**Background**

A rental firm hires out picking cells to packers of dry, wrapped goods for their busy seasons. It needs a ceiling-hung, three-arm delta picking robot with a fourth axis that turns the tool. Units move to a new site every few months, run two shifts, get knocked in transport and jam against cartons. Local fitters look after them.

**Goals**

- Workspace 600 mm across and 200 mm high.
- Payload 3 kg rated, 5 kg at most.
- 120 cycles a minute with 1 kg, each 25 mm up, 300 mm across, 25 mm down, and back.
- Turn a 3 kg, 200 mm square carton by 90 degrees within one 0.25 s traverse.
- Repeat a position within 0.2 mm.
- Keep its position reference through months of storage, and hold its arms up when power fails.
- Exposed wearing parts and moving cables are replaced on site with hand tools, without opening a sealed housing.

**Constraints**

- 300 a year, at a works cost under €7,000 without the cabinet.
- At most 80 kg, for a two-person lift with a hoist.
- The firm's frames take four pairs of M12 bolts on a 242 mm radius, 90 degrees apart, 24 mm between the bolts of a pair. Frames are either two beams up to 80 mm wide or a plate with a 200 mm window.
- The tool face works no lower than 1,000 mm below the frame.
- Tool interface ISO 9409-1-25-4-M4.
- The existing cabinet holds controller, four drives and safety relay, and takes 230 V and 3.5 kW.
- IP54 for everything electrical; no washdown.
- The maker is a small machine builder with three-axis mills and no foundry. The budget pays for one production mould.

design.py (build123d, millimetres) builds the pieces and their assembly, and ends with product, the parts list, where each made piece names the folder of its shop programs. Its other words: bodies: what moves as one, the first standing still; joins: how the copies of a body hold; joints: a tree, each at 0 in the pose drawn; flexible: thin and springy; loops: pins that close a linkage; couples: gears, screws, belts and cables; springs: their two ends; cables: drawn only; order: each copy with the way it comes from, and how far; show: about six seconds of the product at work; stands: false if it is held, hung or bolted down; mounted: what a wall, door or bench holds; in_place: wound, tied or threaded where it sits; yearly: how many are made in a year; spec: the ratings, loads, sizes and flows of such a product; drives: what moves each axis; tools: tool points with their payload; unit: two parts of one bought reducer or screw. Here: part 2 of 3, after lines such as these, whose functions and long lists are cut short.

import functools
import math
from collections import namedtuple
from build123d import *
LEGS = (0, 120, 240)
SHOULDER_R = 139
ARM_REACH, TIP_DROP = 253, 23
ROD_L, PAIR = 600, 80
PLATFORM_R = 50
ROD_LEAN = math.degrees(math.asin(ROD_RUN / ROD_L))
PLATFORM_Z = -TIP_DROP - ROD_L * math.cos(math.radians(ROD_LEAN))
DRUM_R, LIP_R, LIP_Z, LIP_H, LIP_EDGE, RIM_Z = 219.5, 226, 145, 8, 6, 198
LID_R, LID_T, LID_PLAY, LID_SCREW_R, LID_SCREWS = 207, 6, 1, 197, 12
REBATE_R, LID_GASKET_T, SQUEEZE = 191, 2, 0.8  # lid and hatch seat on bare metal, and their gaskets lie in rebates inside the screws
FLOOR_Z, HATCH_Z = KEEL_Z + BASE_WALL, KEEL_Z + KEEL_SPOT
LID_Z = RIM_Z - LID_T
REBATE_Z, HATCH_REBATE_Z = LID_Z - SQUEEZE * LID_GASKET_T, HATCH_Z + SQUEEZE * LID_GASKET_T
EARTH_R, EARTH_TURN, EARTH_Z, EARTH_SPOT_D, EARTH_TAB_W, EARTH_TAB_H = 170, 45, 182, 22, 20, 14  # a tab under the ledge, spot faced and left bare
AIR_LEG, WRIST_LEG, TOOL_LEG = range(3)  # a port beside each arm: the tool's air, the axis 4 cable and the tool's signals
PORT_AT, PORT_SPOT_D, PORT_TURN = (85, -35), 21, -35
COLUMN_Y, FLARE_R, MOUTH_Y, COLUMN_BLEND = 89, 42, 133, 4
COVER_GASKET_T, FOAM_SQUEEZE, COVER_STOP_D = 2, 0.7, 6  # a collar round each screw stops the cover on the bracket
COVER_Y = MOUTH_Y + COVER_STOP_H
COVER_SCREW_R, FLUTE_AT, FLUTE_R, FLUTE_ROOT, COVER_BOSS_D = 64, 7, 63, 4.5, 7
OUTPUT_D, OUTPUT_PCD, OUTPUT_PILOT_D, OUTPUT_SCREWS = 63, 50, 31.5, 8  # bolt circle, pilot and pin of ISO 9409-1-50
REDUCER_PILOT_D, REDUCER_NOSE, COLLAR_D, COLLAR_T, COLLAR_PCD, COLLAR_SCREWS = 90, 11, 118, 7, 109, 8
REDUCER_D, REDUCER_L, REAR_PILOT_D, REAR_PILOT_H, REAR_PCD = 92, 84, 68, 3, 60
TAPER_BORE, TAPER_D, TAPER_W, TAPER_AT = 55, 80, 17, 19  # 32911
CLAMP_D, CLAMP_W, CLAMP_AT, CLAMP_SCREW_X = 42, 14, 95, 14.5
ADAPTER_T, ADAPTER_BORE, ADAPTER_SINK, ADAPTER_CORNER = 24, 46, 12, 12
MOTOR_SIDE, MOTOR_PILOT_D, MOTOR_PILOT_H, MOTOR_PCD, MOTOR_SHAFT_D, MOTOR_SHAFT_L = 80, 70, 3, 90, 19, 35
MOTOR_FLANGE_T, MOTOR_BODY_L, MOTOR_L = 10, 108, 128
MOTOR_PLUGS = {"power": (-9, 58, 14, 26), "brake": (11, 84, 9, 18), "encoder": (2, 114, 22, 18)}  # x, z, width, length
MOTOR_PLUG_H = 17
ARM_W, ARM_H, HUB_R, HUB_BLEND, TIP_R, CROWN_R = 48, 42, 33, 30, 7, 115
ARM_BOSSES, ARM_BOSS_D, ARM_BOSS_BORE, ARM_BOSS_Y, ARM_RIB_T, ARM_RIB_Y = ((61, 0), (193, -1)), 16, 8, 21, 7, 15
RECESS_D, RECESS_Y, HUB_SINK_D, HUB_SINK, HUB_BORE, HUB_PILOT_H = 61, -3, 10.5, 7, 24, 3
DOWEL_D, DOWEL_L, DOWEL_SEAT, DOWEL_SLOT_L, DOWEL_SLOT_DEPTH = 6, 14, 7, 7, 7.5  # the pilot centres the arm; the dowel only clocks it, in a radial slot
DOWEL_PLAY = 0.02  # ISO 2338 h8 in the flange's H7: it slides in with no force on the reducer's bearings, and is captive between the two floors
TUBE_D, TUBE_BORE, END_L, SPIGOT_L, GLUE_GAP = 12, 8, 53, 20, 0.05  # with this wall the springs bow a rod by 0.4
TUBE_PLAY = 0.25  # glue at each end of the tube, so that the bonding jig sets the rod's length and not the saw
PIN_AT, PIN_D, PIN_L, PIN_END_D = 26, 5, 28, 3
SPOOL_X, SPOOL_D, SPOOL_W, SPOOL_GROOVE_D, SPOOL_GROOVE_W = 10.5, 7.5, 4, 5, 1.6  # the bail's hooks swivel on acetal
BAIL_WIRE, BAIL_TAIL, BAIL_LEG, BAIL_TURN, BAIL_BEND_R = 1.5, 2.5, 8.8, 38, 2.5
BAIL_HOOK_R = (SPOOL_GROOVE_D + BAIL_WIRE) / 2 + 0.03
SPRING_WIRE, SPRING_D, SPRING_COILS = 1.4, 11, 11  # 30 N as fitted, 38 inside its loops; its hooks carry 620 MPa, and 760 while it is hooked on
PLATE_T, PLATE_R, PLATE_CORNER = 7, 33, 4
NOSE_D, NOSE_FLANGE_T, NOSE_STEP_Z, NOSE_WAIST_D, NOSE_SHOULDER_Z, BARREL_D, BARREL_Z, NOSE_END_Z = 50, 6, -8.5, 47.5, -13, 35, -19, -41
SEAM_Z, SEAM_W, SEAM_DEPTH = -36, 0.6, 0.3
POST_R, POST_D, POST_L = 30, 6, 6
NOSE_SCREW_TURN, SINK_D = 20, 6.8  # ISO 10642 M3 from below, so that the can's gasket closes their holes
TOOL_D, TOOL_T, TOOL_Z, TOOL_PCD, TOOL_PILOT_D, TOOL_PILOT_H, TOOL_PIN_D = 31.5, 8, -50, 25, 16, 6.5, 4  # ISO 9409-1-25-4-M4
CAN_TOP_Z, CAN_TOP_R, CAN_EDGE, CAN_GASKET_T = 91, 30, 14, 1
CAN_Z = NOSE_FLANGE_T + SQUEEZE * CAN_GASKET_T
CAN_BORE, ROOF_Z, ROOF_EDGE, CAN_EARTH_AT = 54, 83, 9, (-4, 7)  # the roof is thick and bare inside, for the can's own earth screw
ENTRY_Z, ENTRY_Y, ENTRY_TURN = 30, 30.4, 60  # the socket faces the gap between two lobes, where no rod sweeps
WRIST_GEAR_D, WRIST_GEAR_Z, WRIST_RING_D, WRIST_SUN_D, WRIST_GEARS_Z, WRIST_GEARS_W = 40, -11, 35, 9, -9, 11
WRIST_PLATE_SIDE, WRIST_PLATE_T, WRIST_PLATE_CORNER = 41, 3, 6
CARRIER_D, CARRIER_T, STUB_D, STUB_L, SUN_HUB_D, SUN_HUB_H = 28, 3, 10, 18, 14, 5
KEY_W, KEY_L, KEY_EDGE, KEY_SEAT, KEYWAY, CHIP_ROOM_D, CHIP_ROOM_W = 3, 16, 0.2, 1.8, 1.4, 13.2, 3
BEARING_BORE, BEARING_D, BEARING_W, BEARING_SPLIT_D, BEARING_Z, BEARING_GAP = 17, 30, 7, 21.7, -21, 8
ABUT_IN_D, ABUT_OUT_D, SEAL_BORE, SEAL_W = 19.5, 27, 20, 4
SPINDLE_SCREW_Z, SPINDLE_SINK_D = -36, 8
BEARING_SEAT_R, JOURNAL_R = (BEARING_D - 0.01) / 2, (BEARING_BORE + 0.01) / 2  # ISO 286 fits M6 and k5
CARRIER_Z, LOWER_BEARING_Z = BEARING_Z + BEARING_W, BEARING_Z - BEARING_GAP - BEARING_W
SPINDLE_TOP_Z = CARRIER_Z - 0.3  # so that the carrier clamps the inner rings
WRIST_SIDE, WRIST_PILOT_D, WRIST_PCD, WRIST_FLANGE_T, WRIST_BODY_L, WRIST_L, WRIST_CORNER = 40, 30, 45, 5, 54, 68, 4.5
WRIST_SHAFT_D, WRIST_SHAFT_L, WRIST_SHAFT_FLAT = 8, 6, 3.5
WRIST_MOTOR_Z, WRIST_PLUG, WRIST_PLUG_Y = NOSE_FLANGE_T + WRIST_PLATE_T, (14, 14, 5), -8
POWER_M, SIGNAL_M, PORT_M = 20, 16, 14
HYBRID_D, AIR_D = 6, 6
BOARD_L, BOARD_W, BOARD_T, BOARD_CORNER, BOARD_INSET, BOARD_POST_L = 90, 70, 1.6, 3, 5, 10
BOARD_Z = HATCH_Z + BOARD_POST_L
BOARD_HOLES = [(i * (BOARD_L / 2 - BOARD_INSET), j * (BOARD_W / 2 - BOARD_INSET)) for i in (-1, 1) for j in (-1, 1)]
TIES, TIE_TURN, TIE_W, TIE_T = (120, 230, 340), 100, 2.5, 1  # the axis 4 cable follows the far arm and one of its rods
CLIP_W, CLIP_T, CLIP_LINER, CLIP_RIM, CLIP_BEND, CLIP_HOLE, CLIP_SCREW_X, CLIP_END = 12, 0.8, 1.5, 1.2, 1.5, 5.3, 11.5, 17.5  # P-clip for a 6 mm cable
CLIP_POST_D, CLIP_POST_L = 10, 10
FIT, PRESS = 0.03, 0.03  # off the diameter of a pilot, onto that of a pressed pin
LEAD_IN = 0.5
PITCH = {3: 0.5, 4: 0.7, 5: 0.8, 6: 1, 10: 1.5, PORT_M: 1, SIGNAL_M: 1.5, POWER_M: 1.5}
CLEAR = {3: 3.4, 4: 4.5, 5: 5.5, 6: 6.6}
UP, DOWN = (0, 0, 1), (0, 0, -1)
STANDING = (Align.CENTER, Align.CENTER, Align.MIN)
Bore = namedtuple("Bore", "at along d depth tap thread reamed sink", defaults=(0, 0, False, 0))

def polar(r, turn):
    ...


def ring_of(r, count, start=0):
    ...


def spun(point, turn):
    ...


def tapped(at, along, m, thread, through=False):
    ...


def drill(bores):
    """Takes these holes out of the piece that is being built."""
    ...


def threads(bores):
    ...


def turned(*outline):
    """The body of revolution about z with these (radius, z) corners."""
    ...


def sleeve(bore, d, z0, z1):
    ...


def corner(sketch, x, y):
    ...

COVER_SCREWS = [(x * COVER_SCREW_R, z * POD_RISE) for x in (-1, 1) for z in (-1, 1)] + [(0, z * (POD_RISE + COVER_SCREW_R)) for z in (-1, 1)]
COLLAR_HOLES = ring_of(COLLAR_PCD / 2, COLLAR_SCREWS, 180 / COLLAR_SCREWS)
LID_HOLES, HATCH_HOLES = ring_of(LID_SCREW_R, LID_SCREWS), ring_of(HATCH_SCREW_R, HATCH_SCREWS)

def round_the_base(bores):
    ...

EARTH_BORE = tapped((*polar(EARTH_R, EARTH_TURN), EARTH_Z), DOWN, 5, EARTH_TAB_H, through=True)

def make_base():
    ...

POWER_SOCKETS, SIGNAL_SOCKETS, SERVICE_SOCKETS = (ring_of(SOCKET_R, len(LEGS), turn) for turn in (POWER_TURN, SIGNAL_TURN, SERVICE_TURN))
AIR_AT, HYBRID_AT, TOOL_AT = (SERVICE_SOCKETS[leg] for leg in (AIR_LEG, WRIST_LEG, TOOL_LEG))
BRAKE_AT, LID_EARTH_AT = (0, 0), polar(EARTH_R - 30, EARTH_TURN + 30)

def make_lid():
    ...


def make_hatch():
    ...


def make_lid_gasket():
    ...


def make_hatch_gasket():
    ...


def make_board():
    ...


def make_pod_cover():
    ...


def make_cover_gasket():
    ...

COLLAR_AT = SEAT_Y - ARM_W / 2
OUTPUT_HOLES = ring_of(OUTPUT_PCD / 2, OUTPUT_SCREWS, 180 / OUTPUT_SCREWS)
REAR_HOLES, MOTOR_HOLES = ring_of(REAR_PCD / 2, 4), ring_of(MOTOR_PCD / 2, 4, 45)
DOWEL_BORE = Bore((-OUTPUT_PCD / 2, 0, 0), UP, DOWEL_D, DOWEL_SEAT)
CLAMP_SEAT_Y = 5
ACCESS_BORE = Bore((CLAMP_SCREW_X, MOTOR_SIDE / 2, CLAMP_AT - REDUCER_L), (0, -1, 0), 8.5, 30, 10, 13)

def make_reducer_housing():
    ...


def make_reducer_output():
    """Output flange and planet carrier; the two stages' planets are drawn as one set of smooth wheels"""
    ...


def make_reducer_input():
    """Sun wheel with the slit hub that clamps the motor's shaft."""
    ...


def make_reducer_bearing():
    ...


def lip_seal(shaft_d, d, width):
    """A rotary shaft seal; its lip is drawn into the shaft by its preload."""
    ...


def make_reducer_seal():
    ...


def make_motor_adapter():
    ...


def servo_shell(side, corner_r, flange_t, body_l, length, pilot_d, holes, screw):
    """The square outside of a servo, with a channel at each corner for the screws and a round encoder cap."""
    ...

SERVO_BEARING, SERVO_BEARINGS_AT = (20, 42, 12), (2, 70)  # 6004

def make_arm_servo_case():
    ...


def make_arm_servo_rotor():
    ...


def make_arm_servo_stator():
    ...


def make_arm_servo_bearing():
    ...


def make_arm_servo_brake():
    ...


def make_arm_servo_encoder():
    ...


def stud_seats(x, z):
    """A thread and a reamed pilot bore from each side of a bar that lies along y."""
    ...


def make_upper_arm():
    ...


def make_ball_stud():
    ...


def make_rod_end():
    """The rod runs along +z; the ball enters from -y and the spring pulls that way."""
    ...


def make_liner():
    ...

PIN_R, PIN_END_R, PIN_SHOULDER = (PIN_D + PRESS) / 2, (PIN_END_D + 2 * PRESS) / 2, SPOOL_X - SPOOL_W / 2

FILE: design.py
PIN_END = [(PIN_END_R - 0.3, PIN_L / 2), (PIN_END_R, PIN_L / 2 - 0.3), (PIN_END_R, PIN_SHOULDER), (PIN_R - 0.3, PIN_SHOULDER), (PIN_R, PIN_SHOULDER - 0.3)]


def make_spring_pin():
    with BuildPart() as pin:
        add(turned((0, PIN_L / 2), *PIN_END, (PIN_R, 0), (0, 0)))
        mirror(about=Plane.XY)
    return pin.part


def make_spool():
    with BuildPart() as spool:
        with BuildSketch(Plane.XZ):
            with Locations((PIN_END_D / 2, 0)):
                Rectangle((SPOOL_D - PIN_END_D) / 2, SPOOL_W, align=(Align.MIN, Align.CENTER))
            with Locations((SPOOL_GROOVE_D / 2, 0)):
                SlotOverall(SPOOL_D, SPOOL_GROOVE_W, align=(Align.MIN, Align.CENTER), mode=Mode.SUBTRACT)
        revolve(axis=Axis.Z)
    return spool.part


def make_rod_tube():
    return sleeve(TUBE_BORE, TUBE_D, END_L + TUBE_PLAY, ROD_L - END_L - TUBE_PLAY)


BAIL_SIN, BAIL_COS = math.sin(math.radians(BAIL_TURN)), math.cos(math.radians(BAIL_TURN))
BAIL_SLANT = (SPOOL_X - BAIL_BEND_R) / BAIL_SIN
BAIL_APEX = BAIL_LEG + BAIL_SLANT * BAIL_COS + BAIL_BEND_R
BAIL_REACH, BAIL_DIP = math.hypot(BAIL_APEX, BAIL_HOOK_R), math.degrees(math.atan2(BAIL_HOOK_R, BAIL_APEX))


def make_bail():
    """A wire vee that points along +y, with a hook at each end round a spool of the pin, which lies along x."""
    x, z, r = SPOOL_X, BAIL_HOOK_R, BAIL_BEND_R
    knee = (x - r * (1 - BAIL_COS), BAIL_LEG + r * BAIL_SIN, z)
    brow = (r * BAIL_COS, knee[1] + BAIL_SLANT * BAIL_COS, z)
    with BuildPart() as bail:
        with BuildLine() as path:
            for s in (1, -1):
                Line((s * x, BAIL_TAIL, -z), (s * x, 0, -z))
                ThreePointArc((s * x, 0, -z), (s * x, -z, 0), (s * x, 0, z))
                Line((s * x, 0, z), (s * x, BAIL_LEG, z))
                TangentArc((s * x, BAIL_LEG, z), (s * knee[0], *knee[1:]), tangent=(0, 1, 0))
                Line((s * knee[0], *knee[1:]), (s * brow[0], *brow[1:]))
            ThreePointArc(brow, (0, BAIL_APEX, z), (-brow[0], *brow[1:]))
        with BuildSketch(Plane((x, BAIL_TAIL, -z), z_dir=(0, -1, 0))):
            Circle(BAIL_WIRE / 2)
        sweep(path=path.wire())
    return bail.part


COIL_R = (SPRING_D - SPRING_WIRE) / 2
SPRING_END = PAIR / 2 - BAIL_REACH + (BAIL_WIRE + SPRING_WIRE) / 2 + 0.02


def make_spring():
    """Along z about its middle, as stretched, with a loop at each end in the plane of x."""
    loop = SPRING_END - COIL_R
    half = loop - COIL_R + 0.4
    with BuildPart() as spring:
        with BuildLine() as coil:
            Helix(2 * half / SPRING_COILS, 2 * half, COIL_R, center=(0, 0, -half))
        with BuildSketch(Plane(coil.line @ 0, z_dir=coil.line % 0)):
            Circle(SPRING_WIRE / 2)
        sweep(path=coil.line, is_frenet=True)
        for s in (1, -1):
            with Locations((COIL_R, 0, s * half)):
                Sphere(0.56 * SPRING_WIRE, rotation=(0, 90, 0))
            with BuildLine() as hook:
                Line((COIL_R, 0, s * half), (COIL_R, 0, s * loop))
                ThreePointArc((COIL_R, 0, s * loop), (0, 0, s * SPRING_END), (0, 0, s * (loop - COIL_R)))
            with BuildSketch(Plane.XY.offset(s * half)):
                with Locations((COIL_R, 0)):
                    Circle(SPRING_WIRE / 2 - 0.02)
            sweep(path=hook.wire())
    return spring.part


# ================================================================ Platform and axis 4
POSTS, NOSE_SCREWS = ring_of(POST_R, 3), ring_of(POST_R, 3, NOSE_SCREW_TURN)
CAN_TURN = ENTRY_TURN - 90  # can and motor are built with the socket's side along +y
WRIST_HOLES = ring_of(WRIST_PCD / 2, 4, 45)
BAR_BORES = round_the_base(stud_seats(PLATFORM_R, 0))
PLATE_BORES = [Bore((x, y, 0), DOWN, CLEAR[3], PLATE_T) for x, y in POSTS] + [Bore((x, y, -PLATE_T), UP, CLEAR[3], PLATE_T, sink=SINK_D) for x, y in NOSE_SCREWS]


@functools.cache
def platform_outline(reach=PLATFORM_R):
    with BuildSketch() as plate:
        Circle(PLATE_R)
        with PolarLocations(reach / 2, len(LEGS)):
            Rectangle(reach, ARM_W)
        fillet([v for v in plate.vertices() if abs(math.hypot(v.X, v.Y) - PLATE_R) < 0.01], PLATE_CORNER)
    return plate.sketch


def make_platform():
    outline = platform_outline()
    with BuildPart() as platform:
        extrude(outline, amount=PLATE_T, dir=DOWN)
        with PolarLocations(PLATFORM_R, len(LEGS)):
            Cylinder(PLATE_T, ARM_W, rotation=(90, 0, 0))
        add(turned((0, 0), (NOSE_D / 2 + LEAD_IN, 0), (NOSE_D / 2, -LEAD_IN), (NOSE_D / 2, -PLATE_T), (0, -PLATE_T)), mode=Mode.SUBTRACT)
        drill(BAR_BORES + PLATE_BORES)
    return platform.part


NOSE_OUTSIDE = [(BARREL_D / 2 - 1, NOSE_END_Z), (BARREL_D / 2, NOSE_END_Z + 1), (BARREL_D / 2, BARREL_Z), (NOSE_WAIST_D / 2, NOSE_SHOULDER_Z), (NOSE_WAIST_D / 2, NOSE_STEP_Z),
                (NOSE_D / 2 - LEAD_IN, NOSE_STEP_Z), ((NOSE_D - FIT) / 2, NOSE_STEP_Z + LEAD_IN), ((NOSE_D - FIT) / 2, 0), (PLATE_R, 0), (PLATE_R, NOSE_FLANGE_T)]
NOSE_GEAR_SEAT = [(WRIST_GEAR_D / 2 + 0.3, NOSE_FLANGE_T), (WRIST_GEAR_D / 2, NOSE_FLANGE_T - 0.3), (WRIST_GEAR_D / 2, WRIST_GEAR_Z - 0.5),
                  (BEARING_D / 2 + LEAD_IN, WRIST_GEAR_Z - 0.5), (BEARING_SEAT_R, WRIST_GEAR_Z - 0.5 - LEAD_IN)]
NOSE_LOWER_BORE = [(BEARING_D / 2 + LEAD_IN, NOSE_END_Z), (BEARING_SEAT_R, NOSE_END_Z + LEAD_IN), (BEARING_SEAT_R, BEARING_Z - BEARING_GAP), (ABUT_OUT_D / 2, BEARING_Z - BEARING_GAP)]
NOSE_BORES = [*(tapped(spun((x, y, NOSE_FLANGE_T), CAN_TURN), DOWN, 3, 9.5) for x, y in WRIST_HOLES), *(Bore((x, y, NOSE_FLANGE_T), DOWN, CLEAR[3], NOSE_FLANGE_T) for x, y in POSTS),
              *(tapped((x, y, NOSE_FLANGE_T), DOWN, 3, NOSE_FLANGE_T, through=True) for x, y in NOSE_SCREWS)]


def make_nose():
    with BuildPart() as nose:
        add(turned(*NOSE_OUTSIDE, *NOSE_GEAR_SEAT, (BEARING_SEAT_R, BEARING_Z), (ABUT_OUT_D / 2, BEARING_Z), *NOSE_LOWER_BORE[::-1]))
        add(sleeve(BARREL_D - 2 * SEAM_DEPTH, NOSE_D, SEAM_Z, SEAM_Z + SEAM_W), mode=Mode.SUBTRACT)
        drill(NOSE_BORES)
    return nose.part


SPACER_BORE = BEARING_BORE + 0.1


def make_bearing_spacer():  # lapped to each nose's shoulder with its bearings fitted, which sets their light preload
    with BuildPart() as spacer:
        Cylinder(ABUT_IN_D / 2, BEARING_GAP, align=STANDING)
        Hole(SPACER_BORE / 2)
    return spacer.part


TOOL_TOP_Z, TOOL_WEB_Z = TOOL_Z + TOOL_T, TOOL_Z + TOOL_PILOT_H
STUB_FLOOR_Z, KEYWAY_TO = SPINDLE_TOP_Z - STUB_L, STUB_D / 2 + KEYWAY
SPINDLE = [(JOURNAL_R - LEAD_IN, SPINDLE_TOP_Z), (JOURNAL_R, SPINDLE_TOP_Z - LEAD_IN), (JOURNAL_R, LOWER_BEARING_Z), (ABUT_IN_D / 2, LOWER_BEARING_Z), (SEAL_BORE / 2, LOWER_BEARING_Z - 0.7), (SEAL_BORE / 2, TOOL_TOP_Z)]
TOOL_RIM = [(TOOL_D / 2 - LEAD_IN, TOOL_TOP_Z), (TOOL_D / 2, TOOL_TOP_Z - LEAD_IN), (TOOL_D / 2, TOOL_Z + LEAD_IN), (TOOL_D / 2 - LEAD_IN, TOOL_Z)]
TOOL_PILOT = [(TOOL_PILOT_D / 2 + 0.3, TOOL_Z), (TOOL_PILOT_D / 2, TOOL_Z + 0.3), (TOOL_PILOT_D / 2, TOOL_WEB_Z), (SPINDLE_SINK_D / 2, TOOL_WEB_Z)]
STUB_SOCKET = [(STUB_D / 2 + 0.3, SPINDLE_TOP_Z), (STUB_D / 2, SPINDLE_TOP_Z - 0.3), (STUB_D / 2, STUB_FLOOR_Z), (CLEAR[4] / 2, STUB_FLOOR_Z)]
TOOL_BORES = [*(tapped((x, y, TOOL_Z), UP, 4, TOOL_T, through=True) for x, y in ring_of(TOOL_PCD / 2, 4, 45)), Bore((TOOL_PCD / 2, 0, TOOL_Z), UP, TOOL_PIN_D, TOOL_T, reamed=True)]


def make_tool_flange():
    """Flange and spindle in one, so that no joint lies between the tool and its bearings."""
    with BuildPart() as flange:
        add(turned(*SPINDLE, *TOOL_RIM, *TOOL_PILOT, (SPINDLE_SINK_D / 2, SPINDLE_SCREW_Z), (CLEAR[4] / 2, SPINDLE_SCREW_Z), *STUB_SOCKET[::-1]))
        with Locations((0, 0, STUB_FLOOR_Z)):
            Cylinder(CHIP_ROOM_D / 2, CHIP_ROOM_W, align=STANDING, mode=Mode.SUBTRACT)
            Box(KEYWAY_TO, KEY_W, STUB_L, align=(Align.MIN, Align.CENTER, Align.MIN), mode=Mode.SUBTRACT)
        drill(TOOL_BORES)
    return flange.part


CAN_BORES = [tapped(spun((x, y, CAN_Z), -CAN_TURN), UP, 3, 7) for x, y in POSTS] + [tapped((*CAN_EARTH_AT, ROOF_Z), UP, 3, 4.5)]
ENTRY_BORE = tapped((0, ENTRY_Y, ENTRY_Z), (0, -1, 0), PORT_M, 4.5, through=True)
ENTRY_SPOT = Bore(ENTRY_BORE.at, (0, 1, 0), PORT_SPOT_D, PLATE_R - ENTRY_Y)


@functools.cache
def can_section(inside):
    """Half the can's outside, or of its room"""
    foot_r, top_r, top, edge = (CAN_BORE / 2, CAN_BORE / 2, ROOF_Z, ROOF_EDGE) if inside else (PLATE_R, CAN_TOP_R, CAN_TOP_Z, CAN_EDGE)
    with BuildSketch() as half:
        Polygon((0, CAN_Z), (foot_r, CAN_Z), (top_r, top), (0, top), align=None)
        fillet(corner(half, top_r, top), edge)
    return half.face()


def make_can():
    outside, inside = can_section(False), can_section(True)
    with BuildPart() as can:
        with BuildSketch(Plane.XZ):
            add(outside)
            add(inside, mode=Mode.SUBTRACT)
        revolve(axis=Axis.Z)
        drill(CAN_BORES + [ENTRY_BORE, ENTRY_SPOT])
    return can.part


def make_can_gasket():
    with BuildPart() as gasket:
        with BuildSketch():
            Circle(PLATE_R - 0.2)
            Circle(CAN_BORE / 2, mode=Mode.SUBTRACT)
            with Locations(*POSTS):
                Circle(CLEAR[3] / 2, mode=Mode.SUBTRACT)
        extrude(amount=CAN_GASKET_T)
    return gasket.part


# ---- Bought parts of axis 4
SUN_HUB_Z = WRIST_GEARS_Z + WRIST_GEARS_W + 0.5
SET_SCREW_Z, SET_SCREW_TURNS = SUN_HUB_Z + SUN_HUB_H / 2, (0, 90)
SUN_BORES = [tapped((*polar(SUN_HUB_D / 2, turn), SET_SCREW_Z), (*polar(-1, turn), 0), 3, SUN_HUB_D / 2 - WRIST_SHAFT_FLAT, through=True) for turn in SET_SCREW_TURNS]
CARRIER_BORES = [tapped((0, 0, CARRIER_Z - STUB_L), UP, 4, 10)]
KEY_PLANE = Plane((STUB_D / 2 - KEY_SEAT, 0, CARRIER_Z - STUB_L / 2), x_dir=UP, z_dir=(1, 0, 0))
WRIST_BEARING, WRIST_BEARINGS_AT, WRIST_STATOR, WRIST_ENCODER = (WRIST_SHAFT_D, 19, 6), (1, 45), (18, 34, 9, 43), (WRIST_SHAFT_D + 0.4, 28, 55, 64)


def make_wrist_reducer_housing():
    """The ring gear, with the flange that centres the motor and is clamped by its screws."""
    r = (WRIST_GEAR_D - FIT) / 2
    with BuildPart() as housing:
        with BuildSketch(Plane.XY.offset(NOSE_FLANGE_T)):
            RectangleRounded(WRIST_PLATE_SIDE, WRIST_PLATE_SIDE, WRIST_PLATE_CORNER)
            Circle(WRIST_PILOT_D / 2, mode=Mode.SUBTRACT)
        extrude(amount=WRIST_PLATE_T)
        add(turned((WRIST_RING_D / 2, WRIST_GEAR_Z), (r - LEAD_IN, WRIST_GEAR_Z), (r, WRIST_GEAR_Z + LEAD_IN), (r, NOSE_FLANGE_T), (WRIST_RING_D / 2, NOSE_FLANGE_T)))
        drill([Bore((x, y, NOSE_FLANGE_T), UP, CLEAR[3], WRIST_PLATE_T) for x, y in WRIST_HOLES])
    return housing.part


def make_wrist_reducer_carrier():
    """The output, with a keyed stub that centres it in the spindle; the two stages' planets are drawn as one set of smooth wheels"""
    stub, low, web = (STUB_D - FIT) / 2, CARRIER_Z - STUB_L, WRIST_GEARS_Z - CARRIER_T
    with BuildPart() as carrier:
        add(turned((0, low), (stub - 0.3, low), (stub, low + 0.3), (stub, CARRIER_Z), (ABUT_IN_D / 2, CARRIER_Z), (ABUT_IN_D / 2, web), (CARRIER_D / 2, web), (CARRIER_D / 2, WRIST_GEARS_Z), (0, WRIST_GEARS_Z)))
        with Locations((0, 0, WRIST_GEARS_Z)):
            with PolarLocations((WRIST_RING_D + WRIST_SUN_D) / 4, 3):
                Cylinder((WRIST_RING_D - WRIST_SUN_D) / 4 - 0.15, WRIST_GEARS_W, align=STANDING)
        with BuildSketch(KEY_PLANE):
            SlotOverall(KEY_L, KEY_W)
        extrude(amount=KEY_W, mode=Mode.SUBTRACT)
        drill(CARRIER_BORES)
    return carrier.part


def make_drive_key():
    with BuildPart() as key:
        with BuildSketch():
            SlotOverall(KEY_L, KEY_W)
        extrude(amount=KEY_W)
        chamfer(key.edges().filter_by(Plane.XY), KEY_EDGE)
    return key.part


def make_wrist_reducer_sun():
    """Sun wheel, with the hub whose set screws bear on the flats of the motor's shaft."""
    low, high, floor = WRIST_GEARS_Z + 0.5, SUN_HUB_Z + SUN_HUB_H, WRIST_MOTOR_Z - WRIST_SHAFT_L
    with BuildPart() as sun:
        add(turned((0, low), (WRIST_SUN_D / 2, low), (WRIST_SUN_D / 2, SUN_HUB_Z), (SUN_HUB_D / 2, SUN_HUB_Z), (SUN_HUB_D / 2, high), (WRIST_SHAFT_D / 2 + 0.3, high), (WRIST_SHAFT_D / 2, high - 0.3),
                   (WRIST_SHAFT_D / 2, floor), (0, floor)))
        drill(SUN_BORES)
    return sun.part


def make_wrist_servo_case():
    (front, rear), (_, seat, width) = WRIST_BEARINGS_AT, WRIST_BEARING
    with BuildPart() as case:
        add(servo_shell(WRIST_SIDE, WRIST_CORNER, WRIST_FLANGE_T, WRIST_BODY_L, WRIST_L, WRIST_PILOT_D, WRIST_HOLES, 3))
        with Locations((0, WRIST_PLUG_Y, WRIST_L)):  # keyed plug for power, earth and encoder
            Box(*WRIST_PLUG, align=STANDING)
        for d, z0, z1 in ((WRIST_SHAFT_D + 1, -3, WRIST_L - 2), (seat, front, rear + width), (WRIST_STATOR[1], front + width, rear), (WRIST_ENCODER[1] + 2, WRIST_ENCODER[2], WRIST_L - 2)):
            add(sleeve(0, d, z0, z1), mode=Mode.SUBTRACT)
    return case.part


def make_wrist_servo_rotor():
    r, (bore, _, z0, z1), inner = WRIST_SHAFT_D / 2, WRIST_STATOR, (WRIST_BEARINGS_AT[0] + WRIST_BEARING[2], WRIST_BEARINGS_AT[1])
    with BuildPart() as rotor:
        add(turned((0, -WRIST_SHAFT_L), (r, -WRIST_SHAFT_L), (r, inner[0]), (r + 1.5, inner[0]), (r + 1.5, z0), (bore / 2 - 0.4, z0),
                   (bore / 2 - 0.4, z1), (r + 1.5, z1), (r + 1.5, inner[1]), (r, inner[1]), (r, WRIST_ENCODER[3]), (0, WRIST_ENCODER[3])))
        with Locations(*[Rot(0, 0, turn) * Pos(WRIST_SHAFT_FLAT, 0, -WRIST_SHAFT_L) for turn in SET_SCREW_TURNS]):
            Box(1, WRIST_SHAFT_D, SUN_HUB_H - 1, align=(Align.MIN, Align.CENTER, Align.MIN), mode=Mode.SUBTRACT)
    return rotor.part


def make_wrist_servo_stator():
    return sleeve(*WRIST_STATOR)


def make_wrist_servo_bearing():
    return sleeve(WRIST_BEARING[0] + 0.06, WRIST_BEARING[1], 0, WRIST_BEARING[2])


def make_wrist_servo_encoder():
    return sleeve(*WRIST_ENCODER)


def make_bearing_inner():
    return sleeve(BEARING_BORE, BEARING_SPLIT_D, 0, BEARING_W)


def make_bearing_outer():
    with BuildPart() as ring:
        add(sleeve(BEARING_SPLIT_D + 0.1, BEARING_D, 0, BEARING_W))
        for z in (0, BEARING_W - 0.3):
            add(sleeve(0, ABUT_OUT_D - 0.4, z, z + 0.3), mode=Mode.SUBTRACT)
    return ring.part


def make_shaft_seal():
    return lip_seal(SEAL_BORE, BEARING_D, SEAL_W)


# ================================================================ Cable fittings
def hexagon(flats, height):
    with BuildPart() as nut:
        with BuildSketch():
            RegularPolygon(flats / 2, 6, major_radius=False)
        extrude(amount=height)
    return nut.part


def make_socket(m, flats, shell_d, height, tail, contacts, signals=0, t_coded=False):
    """A sealed panel socket that screws in from above; its seat is z = 0. A hybrid one has its signals in a screened chamber, apart from the power pins."""
    with BuildPart() as socket:
        add(hexagon(flats, 4))
        add(sleeve(0, shell_d, 0, height))
        add(sleeve(0, m, -tail, 0))
        add(sleeve(0, shell_d - 3, 6, height), mode=Mode.SUBTRACT)
        with Locations((0, 0, 6)):
            with PolarLocations(0.3 * shell_d if signals else shell_d / 4, contacts, 45 if t_coded else 90, 240 if signals else 360):
                Cylinder(shell_d / 30, height - 9, align=STANDING)
            with Locations((shell_d / 2 - 1.8, 0, 0)):  # coding key
                Box(1.4, 1.6, height - 7, align=STANDING)
                if t_coded:
                    with Locations((-1, 0, 0)):
                        Box(0.8, 2.6, height - 7, align=STANDING)
            if signals:
                with Locations((shell_d / 6, 0, 0)):
                    add(sleeve(0.3 * shell_d, 0.36 * shell_d, 0, height - 8))
                    with PolarLocations(shell_d / 11, signals):
                        Cylinder(shell_d / 50, height - 9, align=STANDING)
    return socket.part


POWER_TAIL, SIGNAL_TAIL, PORT_TAIL, PORT_FLATS = 12, 10, 6, 17
ELBOW_TAIL, ELBOW_H, ELBOW_D, ELBOW_L, ELBOW_M, ELBOW_THREAD = 4, 13, 16, 22, 15, 7
PLUG_D, PLUG_L, UNION_OUT, UNION_IN, UNION_GRIP = 18.7, 42, 14, 18, 14
M12_D, M12_THREAD, M12_RING_D, M12_RING_L, M12_BODY_D, M12_PLUG_L, M12_GRIP_D = 12, 8.5, 20, 14, 19, 55, 6.5  # IEC 61076-2-101


def make_hybrid_socket():
    """A feed-through, which takes a plug on each side of the lid. The lower contacts are left out"""
    with BuildPart() as socket:
        add(make_socket(POWER_M, 27, ELBOW_M, 15, POWER_TAIL, 4, 5))
        add(sleeve(0, ELBOW_M, -POWER_TAIL - ELBOW_THREAD, -POWER_TAIL))
    return socket.part


def make_tool_signal_inlet():
    """A feed-through, with pins above the lid and a socket below it. The lower contacts are left out"""
    with BuildPart() as socket:
        add(make_socket(SIGNAL_M, 19, M12_D, 15, SIGNAL_TAIL, 5))
        drill([Bore((0, 0, -SIGNAL_TAIL), UP, M12_D, M12_THREAD + 1)])
    return socket.part


def make_tool_lead_plug():
    """Its ring screws into the socket from z = 0, and its cable leaves along +z. Ring, body and pins are drawn as one"""
    ring, body, nut = M12_RING_D / 2, M12_BODY_D / 2, M12_PLUG_L - 10
    return turned((0, 0), (M12_D / 2 - LEAD_IN, 0), (M12_D / 2, LEAD_IN), (M12_D / 2, M12_THREAD), (ring, M12_THREAD), (ring, M12_RING_L), (body, M12_RING_L), (body, nut), (body - 0.8, nut),
                  (body - 0.8, M12_PLUG_L), (M12_GRIP_D / 2, M12_PLUG_L), (M12_GRIP_D / 2, nut), (0, nut))


def make_angled_socket():
    """Its seat is z = 0, and its mouth swivels; here it points along +x. The contacts are left out"""
    with BuildPart() as socket:
        add(hexagon(PORT_FLATS, 3))
        add(turned((0, -ELBOW_TAIL), (PORT_M / 2, -ELBOW_TAIL), (PORT_M / 2, 0), (ELBOW_D / 2 + 0.5, 0), (ELBOW_D / 2 + 0.5, ELBOW_H + ELBOW_D / 2 - 1), (ELBOW_D / 2 - 1, ELBOW_H + ELBOW_D / 2 + 0.5), (0, ELBOW_H + ELBOW_D / 2 + 0.5)))
        with Locations(Pos(0, 0, ELBOW_H) * Rot(0, 90, 0)):
            add(turned((0, 0), (ELBOW_D / 2, 0), (ELBOW_D / 2, ELBOW_L - ELBOW_THREAD), (ELBOW_M / 2, ELBOW_L - ELBOW_THREAD), (ELBOW_M / 2, ELBOW_L), (0, ELBOW_L)))
        add(sleeve(0, PORT_M - 3, -ELBOW_TAIL, ELBOW_H), mode=Mode.SUBTRACT)
    return socket.part


def make_hybrid_plug():
    """Its nut runs onto the socket from z = 0, and its cable leaves along +z."""
    r = PLUG_D / 2
    return turned((ELBOW_M / 2, 0), (r - LEAD_IN, 0), (r, LEAD_IN), (r, 16), (r - 1, 17), (r - 1, PLUG_L - 10), (HYBRID_D / 2 + 2, PLUG_L), (HYBRID_D / 2 + 0.1, PLUG_L), (HYBRID_D / 2 + 0.1, PLUG_L - 12),
                  (0, PLUG_L - 12), (0, ELBOW_THREAD), (ELBOW_M / 2, ELBOW_THREAD))


def make_air_union():
    """Screws into a wall from +z, and grips a tube at each end."""
    with BuildPart() as union:
        add(hexagon(PORT_FLATS, 5))
        add(turned((0, -UNION_IN), (AIR_D - 1, -UNION_IN), (AIR_D - 1, 3 - UNION_IN), (PORT_M / 2, 3 - UNION_IN), (PORT_M / 2, UNION_OUT - 3), (AIR_D - 1, UNION_OUT - 3), (AIR_D - 1, UNION_OUT), (0, UNION_OUT)))
        Hole(AIR_D / 3)
        drill([Bore((0, 0, z), along, AIR_D + 0.2, UNION_GRIP) for z, along in ((UNION_OUT, DOWN), (-UNION_IN, UP))])
    return union.part


CLIP_H, CLIP_LEGS = HYBRID_D / 2 + CLIP_LINER + CLIP_T, 2 * CLIP_T + 0.2


def make_cable_clip():
    """The steel band of a P-clip, drawn closed. It lies on z = 0, the cable runs along y, and its screw is at +x."""
    r, bend, leg = CLIP_H - CLIP_T / 2, CLIP_BEND + CLIP_T / 2, CLIP_LEGS - CLIP_T / 2
    fall = math.degrees(math.asin((CLIP_H - leg - bend) / (r + bend)))
    knee = polar(r + bend, fall)[0]
    with BuildPart() as band:
        with BuildLine(Plane.XZ) as path:
            Line((CLIP_END, CLIP_T / 2), (0, CLIP_T / 2))
            CenterArc((0, CLIP_H), r, -90, -270 - fall)
            CenterArc((knee, leg + bend), bend, 180 - fall, 90 + fall)
            Line((knee, leg), (CLIP_END, leg))
        with BuildSketch(Plane((CLIP_END, 0, CLIP_T / 2), x_dir=(0, 1, 0), z_dir=(-1, 0, 0))):
            Rectangle(CLIP_W, CLIP_T)
        sweep(path=path.line)
        drill([Bore((CLIP_SCREW_X, 0, 0), UP, CLIP_HOLE, CLIP_LEGS)])
        fillet(band.edges().filter_by(Axis.Z).group_by(Axis.X)[-1], 0.4 * CLIP_W)
    return band.part


def make_cable_clip_liner():
    """The rubber channel round the band's edges, which grips the cable."""
    with BuildPart() as liner:
        with BuildSketch(Plane.YZ) as channel:
            with Locations((0, CLIP_LINER / 2)):
                Rectangle(CLIP_W + 2 * CLIP_RIM, CLIP_LINER + 2 * CLIP_T)
            with Locations((0, CLIP_T / 2)):
                Rectangle(CLIP_W + 0.1, CLIP_T + 0.1, mode=Mode.SUBTRACT)
            with Locations((0, -0.5)):
                Rectangle(CLIP_W - 4, 1.2, mode=Mode.SUBTRACT)
        extrude(amount=4)
        revolve(channel.sketch, axis=Axis((0, 0, CLIP_H), (0, 1, 0)), revolution_arc=275)
        split(bisect_by=Plane.XY)
    return liner.part


CABLE_OFF = (TUBE_D + HYBRID_D) / 2


def make_cable_tie():
    """Drawn tight round a rod on z and the cable beside it on +x."""
    with BuildPart() as tie:
        for grow, mode in ((TIE_T, Mode.ADD), (0, Mode.SUBTRACT)):
            big, small = TUBE_D / 2 + grow, HYBRID_D / 2 + grow
            turn = math.degrees(math.acos((big - small) / CABLE_OFF))
            (ax, ay), (bx, by) = polar(big, turn), polar(small, turn)
            with BuildSketch():
                with BuildLine():
                    ThreePointArc((ax, ay), (-big, 0), (ax, -ay))
                    Line((ax, -ay), (CABLE_OFF + bx, -by))
                    ThreePointArc((CABLE_OFF + bx, -by), (CABLE_OFF + small, 0), (CABLE_OFF + bx, by))
                    Line((CABLE_OFF + bx, by), (ax, ay))
                make_face()
            extrude(amount=TIE_W / 2, both=True, mode=mode)
        with Locations((CABLE_OFF + HYBRID_D / 2 + 2.2, 0)):
            Box(3.6, 5, 4.7)
    return tie.part


EARTH_STACK = {5: (0.8, 18, 1), 3: (0.6, 13, 0.6)}  # a ring terminal's thickness and length from its hole, and its serrated washer's height as tightened


def make_ring_terminal(m):
    thickness, length, _ = EARTH_STACK[m]
    barrel = 0.44 * m
    with BuildPart() as lug:
        with BuildSketch():
            Circle(m)
            Rectangle(length - m, 0.8 * m, align=(Align.MIN, Align.CENTER))
            Circle(m / 2 + 0.15, mode=Mode.SUBTRACT)
        extrude(amount=thickness)
        with Locations((length - 0.8 * m, 0, barrel)):
            Cylinder(barrel, 1.6 * m, rotation=(0, 90, 0))
    return lug.part


def make_serrated_washer(m):
    return sleeve(m + 0.3, 2 * m, 0, EARTH_STACK[m][2])  # its teeth are drawn smooth

# ================================================================ Standard fasteners
def screw(m, length, head):
    """A socket screw with that head outline; it bears on z = 0 and points down."""
    key = {3: 2.5, 4: 3, 5: 4, 6: 5, 10: 5}[m] * (1 if len(head) == 4 else 0.8)
    with BuildPart() as bolt:
        add(turned((0, -length), (0.38 * m, -length), (m / 2, 0.12 * m - length), *head, (0, head[-1][1])))
        with BuildSketch(Plane.XY.offset(head[-1][1])):
            RegularPolygon(key / 2, 6, major_radius=False)
        extrude(amount=-0.45 * m, mode=Mode.SUBTRACT)
    return bolt.part


def cap_screw(m, length):
    r = {3: 5.5, 4: 7, 5: 8.5, 6: 10}[m] / 2
    return screw(m, length, [(m / 2, 0), (r, 0), (r, 0.9 * m), (0.9 * r, m)])


def button_screw(m, length):
    r = 0.95 * m
    return screw(m, length, [(m / 2, 0), (r, 0), (r, 0.08 * m), (0.9 * r, 0.22 * m), (0.45 * r, 0.55 * m)])


def countersunk_screw(m, length):
    return screw(m, length, [(m / 2, -0.62 * m), (1.12 * m, 0)])


def set_screw(m, length):
    return screw(m, length, [(m / 2, 0)])


def dowel(d, length):
    return turned((0, 0), (0.4 * d, 0), (d / 2, 0.1 * d), (d / 2, length - 0.1 * d), (0.4 * d, length), (0, length))


# ================================================================ Places
HEAD = Pos(0, 0, -PLATFORM_Z - TOOL_Z)  # the tool's face is the lowest point
LEG = [HEAD * Rot(0, 0, turn) for turn in LEGS]
SHOULDER = [leg * Pos(SHOULDER_R, 0, 0) for leg in LEG]
ALONG_Y = Location(Plane((0, 0, 0), x_dir=(-1, 0, 0), z_dir=(0, 1, 0)))  # z along the shoulder, y up
AGAINST_Y = Location(Plane((0, 0, 0), x_dir=(1, 0, 0), z_dir=(0, -1, 0)))
FLIP = Rot(180, 0, 0)
DRIVE = [s * Pos(0, ARM_W / 2, 0) * ALONG_Y for s in SHOULDER]
ADAPTER = [d * Pos(0, 0, REDUCER_L) for d in DRIVE]
MOTOR = [a * Pos(0, 0, ADAPTER_T) for a in ADAPTER]
PLATFORM = HEAD * Pos(0, 0, PLATFORM_Z)
CAN = PLATFORM * Rot(0, 0, CAN_TURN)
WRIST_MOTOR = CAN * Pos(0, 0, WRIST_MOTOR_Z)
# A pair's frame: its origin between the elbow's balls, z down the rods, y along the shoulder.
PAIRS = [s * Pos(ARM_REACH, 0, -TIP_DROP) * Rot(0, 180 + ROD_LEAN, 0) for s in SHOULDER]
SIDES = (Rot(0, 0, 180), Rot(0, 0, 0))
RODS = [pair * side * Pos(0, PAIR / 2, 0) for pair in PAIRS for side in SIDES]
ENDS = [rod * end for rod in RODS for end in (Location(), Pos(0, 0, ROD_L) * Rot(0, 180, 0))]
BAIL_PLACES = [end * Pos(0, 0, PIN_AT) * Rot(0, 0, 180) * Rot(-BAIL_DIP, 0, 0) for end in ENDS]
SPRINGS = [pair * Pos(0, 0, z) for pair in PAIRS for z in (PIN_AT, ROD_L - PIN_AT)]
SPOOL_PLACES = [end * Pos(side * SPOOL_X, 0, PIN_AT) * Rot(0, 90, 0) for end in ENDS for side in (-1, 1)]
CABLE_ROD = 2 * WRIST_LEG
TIE_PLACES = [RODS[CABLE_ROD] * Pos(0, 0, z) * Rot(0, 0, TIE_TURN) for z in TIES]
CLIP_POSTS = [SHOULDER[WRIST_LEG] * Pos(x, -ARM_BOSS_Y, z) * AGAINST_Y for x, z in ARM_BOSSES]
CLIP_PLACES = [post * Pos(0, CLIP_SCREW_X, CLIP_POST_L) * Rot(0, 0, -90) for post in CLIP_POSTS]
PORTS = [leg * Pos(*PORT_AT, HATCH_Z) * Rot(0, 0, PORT_TURN) * FLIP for leg in LEG]
CAN_SOCKET = CAN * Location(Plane(ENTRY_BORE.at, x_dir=UP, z_dir=(0, 1, 0)))
ANGLED_SOCKETS = [PORTS[WRIST_LEG], CAN_SOCKET]
PLUGS = [socket * Pos(ELBOW_L - ELBOW_THREAD, 0, ELBOW_H) * Rot(0, 90, 0) for socket in ANGLED_SOCKETS] + [HEAD * Pos(*HYBRID_AT, RIM_Z - POWER_TAIL) * FLIP]
TOOL_PLUG = HEAD * Pos(*TOOL_AT, RIM_Z - SIGNAL_TAIL + M12_THREAD) * FLIP
AIR_UNIONS = [HEAD * Pos(*AIR_AT, RIM_Z), PORTS[AIR_LEG]]
EARTH_PLACES = [HEAD * Pos(EARTH_BORE.at) * Rot(0, 0, EARTH_TURN + 180), HEAD * Pos(*LID_EARTH_AT, LID_Z) * Rot(0, 0, EARTH_TURN + 180) * FLIP]
CAN_EARTH = CAN * Pos(*CAN_EARTH_AT, ROOF_Z) * FLIP


def on_washer(place, m):
    return place * Pos(0, 0, EARTH_STACK[m][2])


def on_terminal(place, m):
    return on_washer(place, m) * Pos(0, 0, EARTH_STACK[m][0])


def at(place, x=0, y=0, z=0):
    return [round(v, 4) for v in (place * Pos(x, y, z)).position]


def way(place, x, y, z):
    return [round(v, 6) for v in (place * Pos(x, y, z)).position - place.position]


def copies(piece, places):
    return [place * piece for place in places]


def spots(frames, points, z, turn=Location()):
    return [frame * Pos(x, y, z) * turn for frame in frames for x, y in points]


if __name__ == "__main__":
    assembly = Compound(children=[
        HEAD * make_base(),  # Base-1
        HEAD * Pos(0, 0, (REBATE_Z + LID_Z - LID_GASKET_T) / 2) * make_lid_gasket(),  # Lid gasket-1
        HEAD * Pos(0, 0, LID_Z) * make_lid(),  # Lid-1
        *copies(button_screw(5, 12), spots([HEAD], LID_HOLES, RIM_Z)),  # Lid screw
        *copies(make_socket(POWER_M, 27, 23, 22, POWER_TAIL, 6), spots([HEAD], POWER_SOCKETS, RIM_Z)),  # Power socket
        HEAD * Pos(*HYBRID_AT, RIM_Z) * make_hybrid_socket(),  # Hybrid socket-1
        *copies(make_socket(SIGNAL_M, 19, M12_D, 15, SIGNAL_TAIL, 8), spots([HEAD], SIGNAL_SOCKETS, RIM_Z)),  # Encoder socket
        HEAD * Pos(*BRAKE_AT, RIM_Z) * make_socket(SIGNAL_M, 19, M12_D, 15, SIGNAL_TAIL, 4, t_coded=True),  # Brake socket-1
        HEAD * Pos(*TOOL_AT, RIM_Z) * make_tool_signal_inlet(),  # Tool signal inlet-1
        TOOL_PLUG * make_tool_lead_plug(),  # Tool lead plug-1
        PORTS[TOOL_LEG] * make_socket(PORT_M, PORT_FLATS, M12_D, 13, PORT_TAIL, 5),  # Tool signal outlet-1
        *copies(make_air_union(), AIR_UNIONS),  # Air union
        *copies(make_angled_socket(), ANGLED_SOCKETS),  # Angled socket
        *copies(make_hybrid_plug(), PLUGS),  # Hybrid plug
        *copies(make_serrated_washer(5), EARTH_PLACES),  # Earth washer
        *copies(make_ring_terminal(5), [on_washer(place, 5) for place in EARTH_PLACES]),  # Earth terminal
        *copies(cap_screw(5, 8), [on_terminal(place, 5) for place in EARTH_PLACES]),  # Earth screw
        HEAD * Pos(0, 0, (HATCH_Z + HATCH_REBATE_Z - LID_GASKET_T) / 2) * make_hatch_gasket(),  # Hatch gasket-1
        HEAD * Pos(0, 0, HATCH_Z - LID_T) * make_hatch(),  # Hatch-1
        *copies(button_screw(4, 12), spots([HEAD], HATCH_HOLES, HATCH_Z - LID_T, FLIP)),  # Hatch screw
        *copies(sleeve(3.2, POST_D, 0, BOARD_POST_L), spots([HEAD], BOARD_HOLES, HATCH_Z)),  # Board post
        HEAD * Pos(0, 0, BOARD_Z) * make_board(),  # Brake and backup board-1
        *copies(cap_screw(3, 16), spots([HEAD], BOARD_HOLES, BOARD_Z + BOARD_T)),  # Board screw
        *copies(make_reducer_housing(), DRIVE),  # Reducer housing
        *copies(make_reducer_output(), DRIVE),  # Reducer output
        *copies(make_reducer_input(), DRIVE),  # Reducer input
        *copies(make_reducer_bearing(), [d * Pos(0, 0, TAPER_AT + k * (TAPER_W + 1)) for d in DRIVE for k in (0, 1)]),  # Reducer bearing
        *copies(make_reducer_seal(), [d * Pos(0, 0, REDUCER_NOSE) for d in DRIVE]),  # Reducer seal
        *copies(cap_screw(5, 16), [d * Pos(CLAMP_SCREW_X, CLAMP_SEAT_Y, CLAMP_AT) * Rot(-90, 0, 0) for d in DRIVE]),  # Clamp screw
        *copies(cap_screw(5, 16), spots(DRIVE, COLLAR_HOLES, COLLAR_AT + COLLAR_T)),  # Reducer screw
        *copies(make_motor_adapter(), ADAPTER),  # Motor adapter
        *copies(cap_screw(5, 16), spots(ADAPTER, REAR_HOLES, ADAPTER_T - ADAPTER_SINK)),  # Adapter screw
        *copies(set_screw(10, 10), [a * Pos(ACCESS_BORE.at) * Rot(-90, 0, 0) for a in ADAPTER]),  # Access plug
        *copies(make_arm_servo_case(), MOTOR),  # Arm servo case
        *copies(make_arm_servo_stator(), MOTOR),  # Arm servo stator
        *copies(make_arm_servo_rotor(), MOTOR),  # Arm servo rotor
        *copies(make_arm_servo_bearing(), [m * Pos(0, 0, z) for m in MOTOR for z in SERVO_BEARINGS_AT]),  # Arm servo bearing
        *copies(make_arm_servo_brake(), MOTOR),  # Arm servo brake
        *copies(make_arm_servo_encoder(), MOTOR),  # Arm servo encoder
        *copies(cap_screw(6, 30), spots(MOTOR, MOTOR_HOLES, MOTOR_FLANGE_T)),  # Motor screw
        *copies(make_cover_gasket(), [s * Pos(0, (MOUTH_Y + COVER_Y - COVER_GASKET_T) / 2, 0) * ALONG_Y for s in SHOULDER]),  # Cover gasket
        *copies(make_pod_cover(), [s * Pos(0, COVER_Y, 0) for s in SHOULDER]),  # Pod cover
        *copies(cap_screw(3, 16), spots([s * ALONG_Y for s in SHOULDER], COVER_SCREWS, COVER_Y + FLUTE_AT)),  # Cover screw
        *copies(make_upper_arm(), SHOULDER),  # Upper arm
        *copies(dowel(DOWEL_D - DOWEL_PLAY, DOWEL_L), [d * Pos(DOWEL_BORE.at) * Pos(0, 0, DOWEL_SEAT - DOWEL_L) for d in DRIVE]),  # Arm dowel
        *copies(cap_screw(6, 30), spots([s * AGAINST_Y for s in SHOULDER], OUTPUT_HOLES, -RECESS_Y - HUB_SINK)),  # Arm screw
        *copies(make_ball_stud(), [end * AGAINST_Y for end in ENDS]),  # Ball stud
        *copies(make_rod_tube(), RODS),  # Rod tube
        *copies(make_rod_end(), ENDS),  # Rod end
        *copies(make_liner(), [end * ALONG_Y for end in ENDS]),  # Liner
        *copies(make_spring_pin(), [end * Pos(0, 0, PIN_AT) * Rot(0, 90, 0) for end in ENDS]),  # Spring pin
        *copies(make_spool(), SPOOL_PLACES),  # Spool
        *copies(make_bail(), BAIL_PLACES),  # Bail
        *copies(make_spring(), [s * ALONG_Y * Rot(0, 0, 90) for s in SPRINGS]),  # Spring
        *copies(sleeve(CLIP_HOLE, CLIP_POST_D, 0, CLIP_POST_L), CLIP_POSTS),  # Clip post
        *copies(make_cable_clip(), CLIP_PLACES),  # Cable clip
        *copies(make_cable_clip_liner(), CLIP_PLACES),  # Cable clip liner
        *copies(button_screw(5, 30), [post * Pos(0, 0, CLIP_POST_L + CLIP_LEGS) for post in CLIP_POSTS]),  # Clip screw
        *copies(make_cable_tie(), TIE_PLACES),  # Cable tie
        PLATFORM * make_platform(),  # Platform-1
        PLATFORM * make_nose(),  # Nose-1
        *copies(countersunk_screw(3, 12), spots([PLATFORM], NOSE_SCREWS, 0.04 - PLATE_T, FLIP)),  # Nose screw
        *copies(make_bearing_outer(), [PLATFORM * Pos(0, 0, z) for z in (BEARING_Z, LOWER_BEARING_Z)]),  # Output bearing outer ring
        *copies(make_bearing_inner(), [PLATFORM * Pos(0, 0, z) for z in (BEARING_Z, LOWER_BEARING_Z)]),  # Output bearing inner ring
        PLATFORM * Pos(0, 0, NOSE_END_Z + LEAD_IN) * make_shaft_seal(),  # Shaft seal-1
        PLATFORM * Pos(0, 0, BEARING_Z - BEARING_GAP) * make_bearing_spacer(),  # Bearing spacer-1
        PLATFORM * Location(KEY_PLANE) * make_drive_key(),  # Drive key-1
        PLATFORM * make_tool_flange(),  # Tool flange-1
        PLATFORM * Pos(0, 0, SPINDLE_SCREW_Z) * FLIP * cap_screw(4, 12),  # Flange screw-1
        CAN * make_wrist_reducer_housing(),  # Wrist reducer housing-1
        PLATFORM * make_wrist_reducer_carrier(),  # Wrist reducer carrier-1
        CAN * make_wrist_reducer_sun(),  # Wrist reducer sun-1
        *copies(set_screw(3, 3), [CAN * Rot(0, 0, turn) * Pos(WRIST_SHAFT_FLAT + 2.99, 0, SET_SCREW_Z) * Rot(0, 90, 0) for turn in SET_SCREW_TURNS]),  # Hub set screw
        WRIST_MOTOR * make_wrist_servo_case(),  # Wrist servo case-1
        WRIST_MOTOR * make_wrist_servo_stator(),  # Wrist servo stator-1
        WRIST_MOTOR * make_wrist_servo_rotor(),  # Wrist servo rotor-1
        *copies(make_wrist_servo_bearing(), [WRIST_MOTOR * Pos(0, 0, z) for z in WRIST_BEARINGS_AT]),  # Wrist servo bearing
        WRIST_MOTOR * make_wrist_servo_encoder(),  # Wrist servo encoder-1
        *copies(cap_screw(3, 16), spots([WRIST_MOTOR], WRIST_HOLES, WRIST_FLANGE_T)),  # Wrist motor screw
        PLATFORM * Pos(0, 0, (NOSE_FLANGE_T + CAN_Z - CAN_GASKET_T) / 2) * make_can_gasket(),  # Can gasket-1
        CAN * make_can(),  # Can-1
        CAN_EARTH * make_serrated_washer(3),  # Can earth washer-1
        on_washer(CAN_EARTH, 3) * make_ring_terminal(3),  # Can earth terminal-1
        on_terminal(CAN_EARTH, 3) * cap_screw(3, 5),  # Can earth screw-1
        *copies(sleeve(3.2, POST_D, 0, POST_L), spots([PLATFORM], POSTS, -PLATE_T, FLIP)),  # Can post
        *copies(cap_screw(3, 25), spots([PLATFORM], POSTS, -PLATE_T - POST_L, FLIP)),  # Can screw
    ])


# ================================================================ Product
def made(name, material, finish, **more):
    return {name: {"folder": name.lower().replace(" ", "_"), "material": material, "finish": finish, **more}}


def unit(sold_as, **parts):
    """The parts of one bought unit, each as (material, finish, grams, holes)."""
    return {name.replace("_", " "): {"bought": sold_as, "material": material, "finish": finish, "grams": grams, **({"threads": threads(holes[0])} if holes else {})} for name, (material, finish, grams, *holes) in parts.items()}


def thread(male, m, pitch, start, end):
    return {"male": male, "d": m, "pitch": pitch, "from": list(start), "to": list(end)}


def fitting(name, sold_as, material, finish, grams, m, length, *more):
    return {name: {"bought": sold_as, "material": material, "finish": finish, "grams": grams, "threads": [thread(True, m, PITCH[m], (0, 0, 0), (0, 0, -length)), *more]}}


def of(name, index=0, each=1):
    """The copies of a piece that belong to one leg, rod or spring."""
    return [f"{name}-{index * each + k + 1}" for k in range(each)]


def one(name, index=0):
    return f"{name}-{index + 1}"


def put(names, place, direction, travel):
    return {"put": names, "from": way(place, *direction), "travel": travel}


def arm_angles(x, y, z):
    """The three shoulder angles that put the platform that far from its place as drawn."""
    angles = {}
    for i, turn in enumerate(LEGS):
        r, t, _ = spun((x, y, 0), -turn)
        r, drop = r + PLATFORM_R - SHOULDER_R, -PLATFORM_Z - z
        arm, span = math.hypot(ARM_REACH, TIP_DROP), math.hypot(r, drop)
        opening = math.acos((arm ** 2 + span ** 2 + t ** 2 - ROD_L ** 2) / (2 * arm * span))
        angles[f"axis {i + 1}"] = round(math.degrees(math.atan2(drop, r) - opening - math.atan2(TIP_DROP, ARM_REACH)), 2)
    return angles


ROD_NAMES = [f"rod {i + 1}{side}" for i in range(3) for side in "ab"]
TIE_NAMES = [f"{end} spring {i + 1}" for i in range(3) for end in ("elbow", "platform")]
ELBOW_STUDS = [[one("Ball stud", 2 * rod) for rod in (2 * i, 2 * i + 1)] for i in range(3)]
PLATFORM_STUDS = [one("Ball stud", 2 * rod + 1) for rod in range(6)]
BAILS = [[4 * i + end, 4 * i + 2 + end] for i in range(3) for end in (0, 1)]  # the two rod ends that each spring ties


def reducer_parts(i):
    return [one(n, i) for n in ("Reducer housing", "Reducer output", "Reducer input", "Reducer seal")] + of("Reducer bearing", i, 2)


def servo_parts(i):
    return [one(f"Arm servo {n}", i) for n in ("case", "stator", "rotor", "brake", "encoder")] + of("Arm servo bearing", i, 2)


WRIST_SERVO = [one(f"Wrist servo {n}") for n in ("case", "stator", "rotor", "encoder")] + of("Wrist servo bearing", 0, 2)


def drive_steps(i):
    d = DRIVE[i]
    return [{"group": f"drive {i + 1}", "steps": [
        {"put": reducer_parts(i)}, put(of("Clamp screw", i), d, (0, 1, 0), 40), put(of("Motor adapter", i), d, UP, 40), put(of("Adapter screw", i, 4), d, UP, 40),
        put(servo_parts(i), d, UP, 60), put(of("Motor screw", i, 4), d, UP, 150), put(of("Access plug", i), d, (0, 1, 0), 30)]},
        put([f"@drive {i + 1}"], d, UP, 200), put(of("Reducer screw", i, COLLAR_SCREWS), d, UP, 240)]


def arm_steps(i):
    s = SHOULDER[i]
    return [put(of("Arm dowel", i), s, (0, -1, 0), 20), {"group": f"arm {i + 1}", "steps": [
        {"put": of("Upper arm", i)}, put(ELBOW_STUDS[i][:1], s, (0, -1, 0), 20), put(ELBOW_STUDS[i][1:], s, (0, 1, 0), 20)]},
        {"put": [f"@arm {i + 1}"], "path": [way(s, 0, -10, 0), way(s, 0, 0, -150)]}, put(of("Arm screw", i, OUTPUT_SCREWS), s, (0, -1, 0), 60)]


def liner_step(n):
    return put(of("Liner", n), ENDS[n], (0, 1, 0), 15)


def rod_group(k):
    steps = [{"put": of("Rod tube", k)}]
    for n in (2 * k, 2 * k + 1):
        steps += [put(of("Rod end", n), ENDS[n], DOWN, 30), put(of("Spring pin", n), ENDS[n], (1, 0, 0), 30),
                  *(put([spool], ENDS[n], (side, 0, 0), 10) for spool, side in zip(of("Spool", n, 2), (-1, 1))),
                  {"put": of("Bail", n), "path": [way(BAIL_PLACES[n], *move) for move in ((0, -7, 0), (0, 0, 8.5), (0, 40, 0))]}]
    return {"group": ROD_NAMES[k], "steps": steps}


def rod_steps(k):
    return [liner_step(2 * k), rod_group(k), put([f"@{ROD_NAMES[k]}"], RODS[k], (0, 1, 0), 15)]


PLATFORM_GROUP = {"group": "platform", "steps": [
    {"put": ["Platform-1"]},
    *[put([stud], RODS[k], (0, 1, 0), 20) for k, stud in enumerate(PLATFORM_STUDS)], *[liner_step(2 * k + 1) for k in range(6)],
    put(["Nose-1"], HEAD, UP, 50), put(of("Nose screw", 0, 3), HEAD, DOWN, 20),
    put(["Output bearing outer ring-1", "Output bearing inner ring-1"], HEAD, UP, 35),
    put(["Bearing spacer-1"], HEAD, DOWN, 25), put(["Output bearing outer ring-2", "Output bearing inner ring-2"], HEAD, DOWN, 20), put(["Shaft seal-1"], HEAD, DOWN, 15),
    put(["Tool flange-1"], HEAD, DOWN, 40),
    {"group": "wrist reducer", "steps": [{"put": ["Wrist reducer housing-1", "Wrist reducer carrier-1"]}, put(["Drive key-1"], HEAD, (1, 0, 0), 25)]},
    put(["@wrist reducer"], HEAD, UP, 45), put(["Flange screw-1"], HEAD, DOWN, 45),
    {"group": "wrist motor", "steps": [
        {"put": WRIST_SERVO}, put(["Wrist reducer sun-1"], HEAD, DOWN, 15), put(["Hub set screw-1"], CAN, (1, 0, 0), 25), put(["Hub set screw-2"], CAN, (0, 1, 0), 25)]},
    put(["@wrist motor"], HEAD, UP, 30), put(of("Wrist motor screw", 0, 4), HEAD, UP, 85),
    put(["Can gasket-1"], HEAD, UP, 85),
    {"group": "can", "steps": [{"put": ["Can-1"]}, *(put([f"Can earth {part}-1"], HEAD, DOWN, 85) for part in ("washer", "terminal", "screw")), put(["Angled socket-2"], CAN_SOCKET, UP, 15)]},
    put(["@can"], HEAD, UP, 85), put(of("Can post", 0, 3), HEAD, DOWN, 50), put(of("Can screw", 0, 3), HEAD, DOWN, 60)]}


def lead(d, finish, *stations):
    """A cable through stations of (body, frame, point, direction)."""
    return {"d": d, "finish": finish, "through": [[body, at(place, *point), way(place, *direction)] for body, place, point, direction in stations]}


def into_pod(i, plug, x, z):
    """From the bowl down the bracket's cable way and along the reducer to one of the motor's plugs."""
    px, pz, _, length = MOTOR_PLUGS[plug]
    motor_y = ARM_W / 2 + REDUCER_L + ADAPTER_T
    return [("base", SHOULDER[i], (x, 65, z + 38), DOWN), ("base", SHOULDER[i], (x, 100, z), (0, 1, 0)), ("base", SHOULDER[i], (-px, motor_y + pz - length / 2, MOTOR_SIDE / 2 + MOTOR_PLUG_H / 2), (0, 1, 0))]


def from_board(plug):
    return "base", HEAD, (*plug, BOARD_Z + BOARD_T + 7), UP


def socket_tail(place, tail, direction=DOWN):
    return "base", HEAD, (*place, RIM_Z - tail), direction


def port_tail(leg, tail):
    return "base", PORTS[leg], (0, 0, -tail), UP
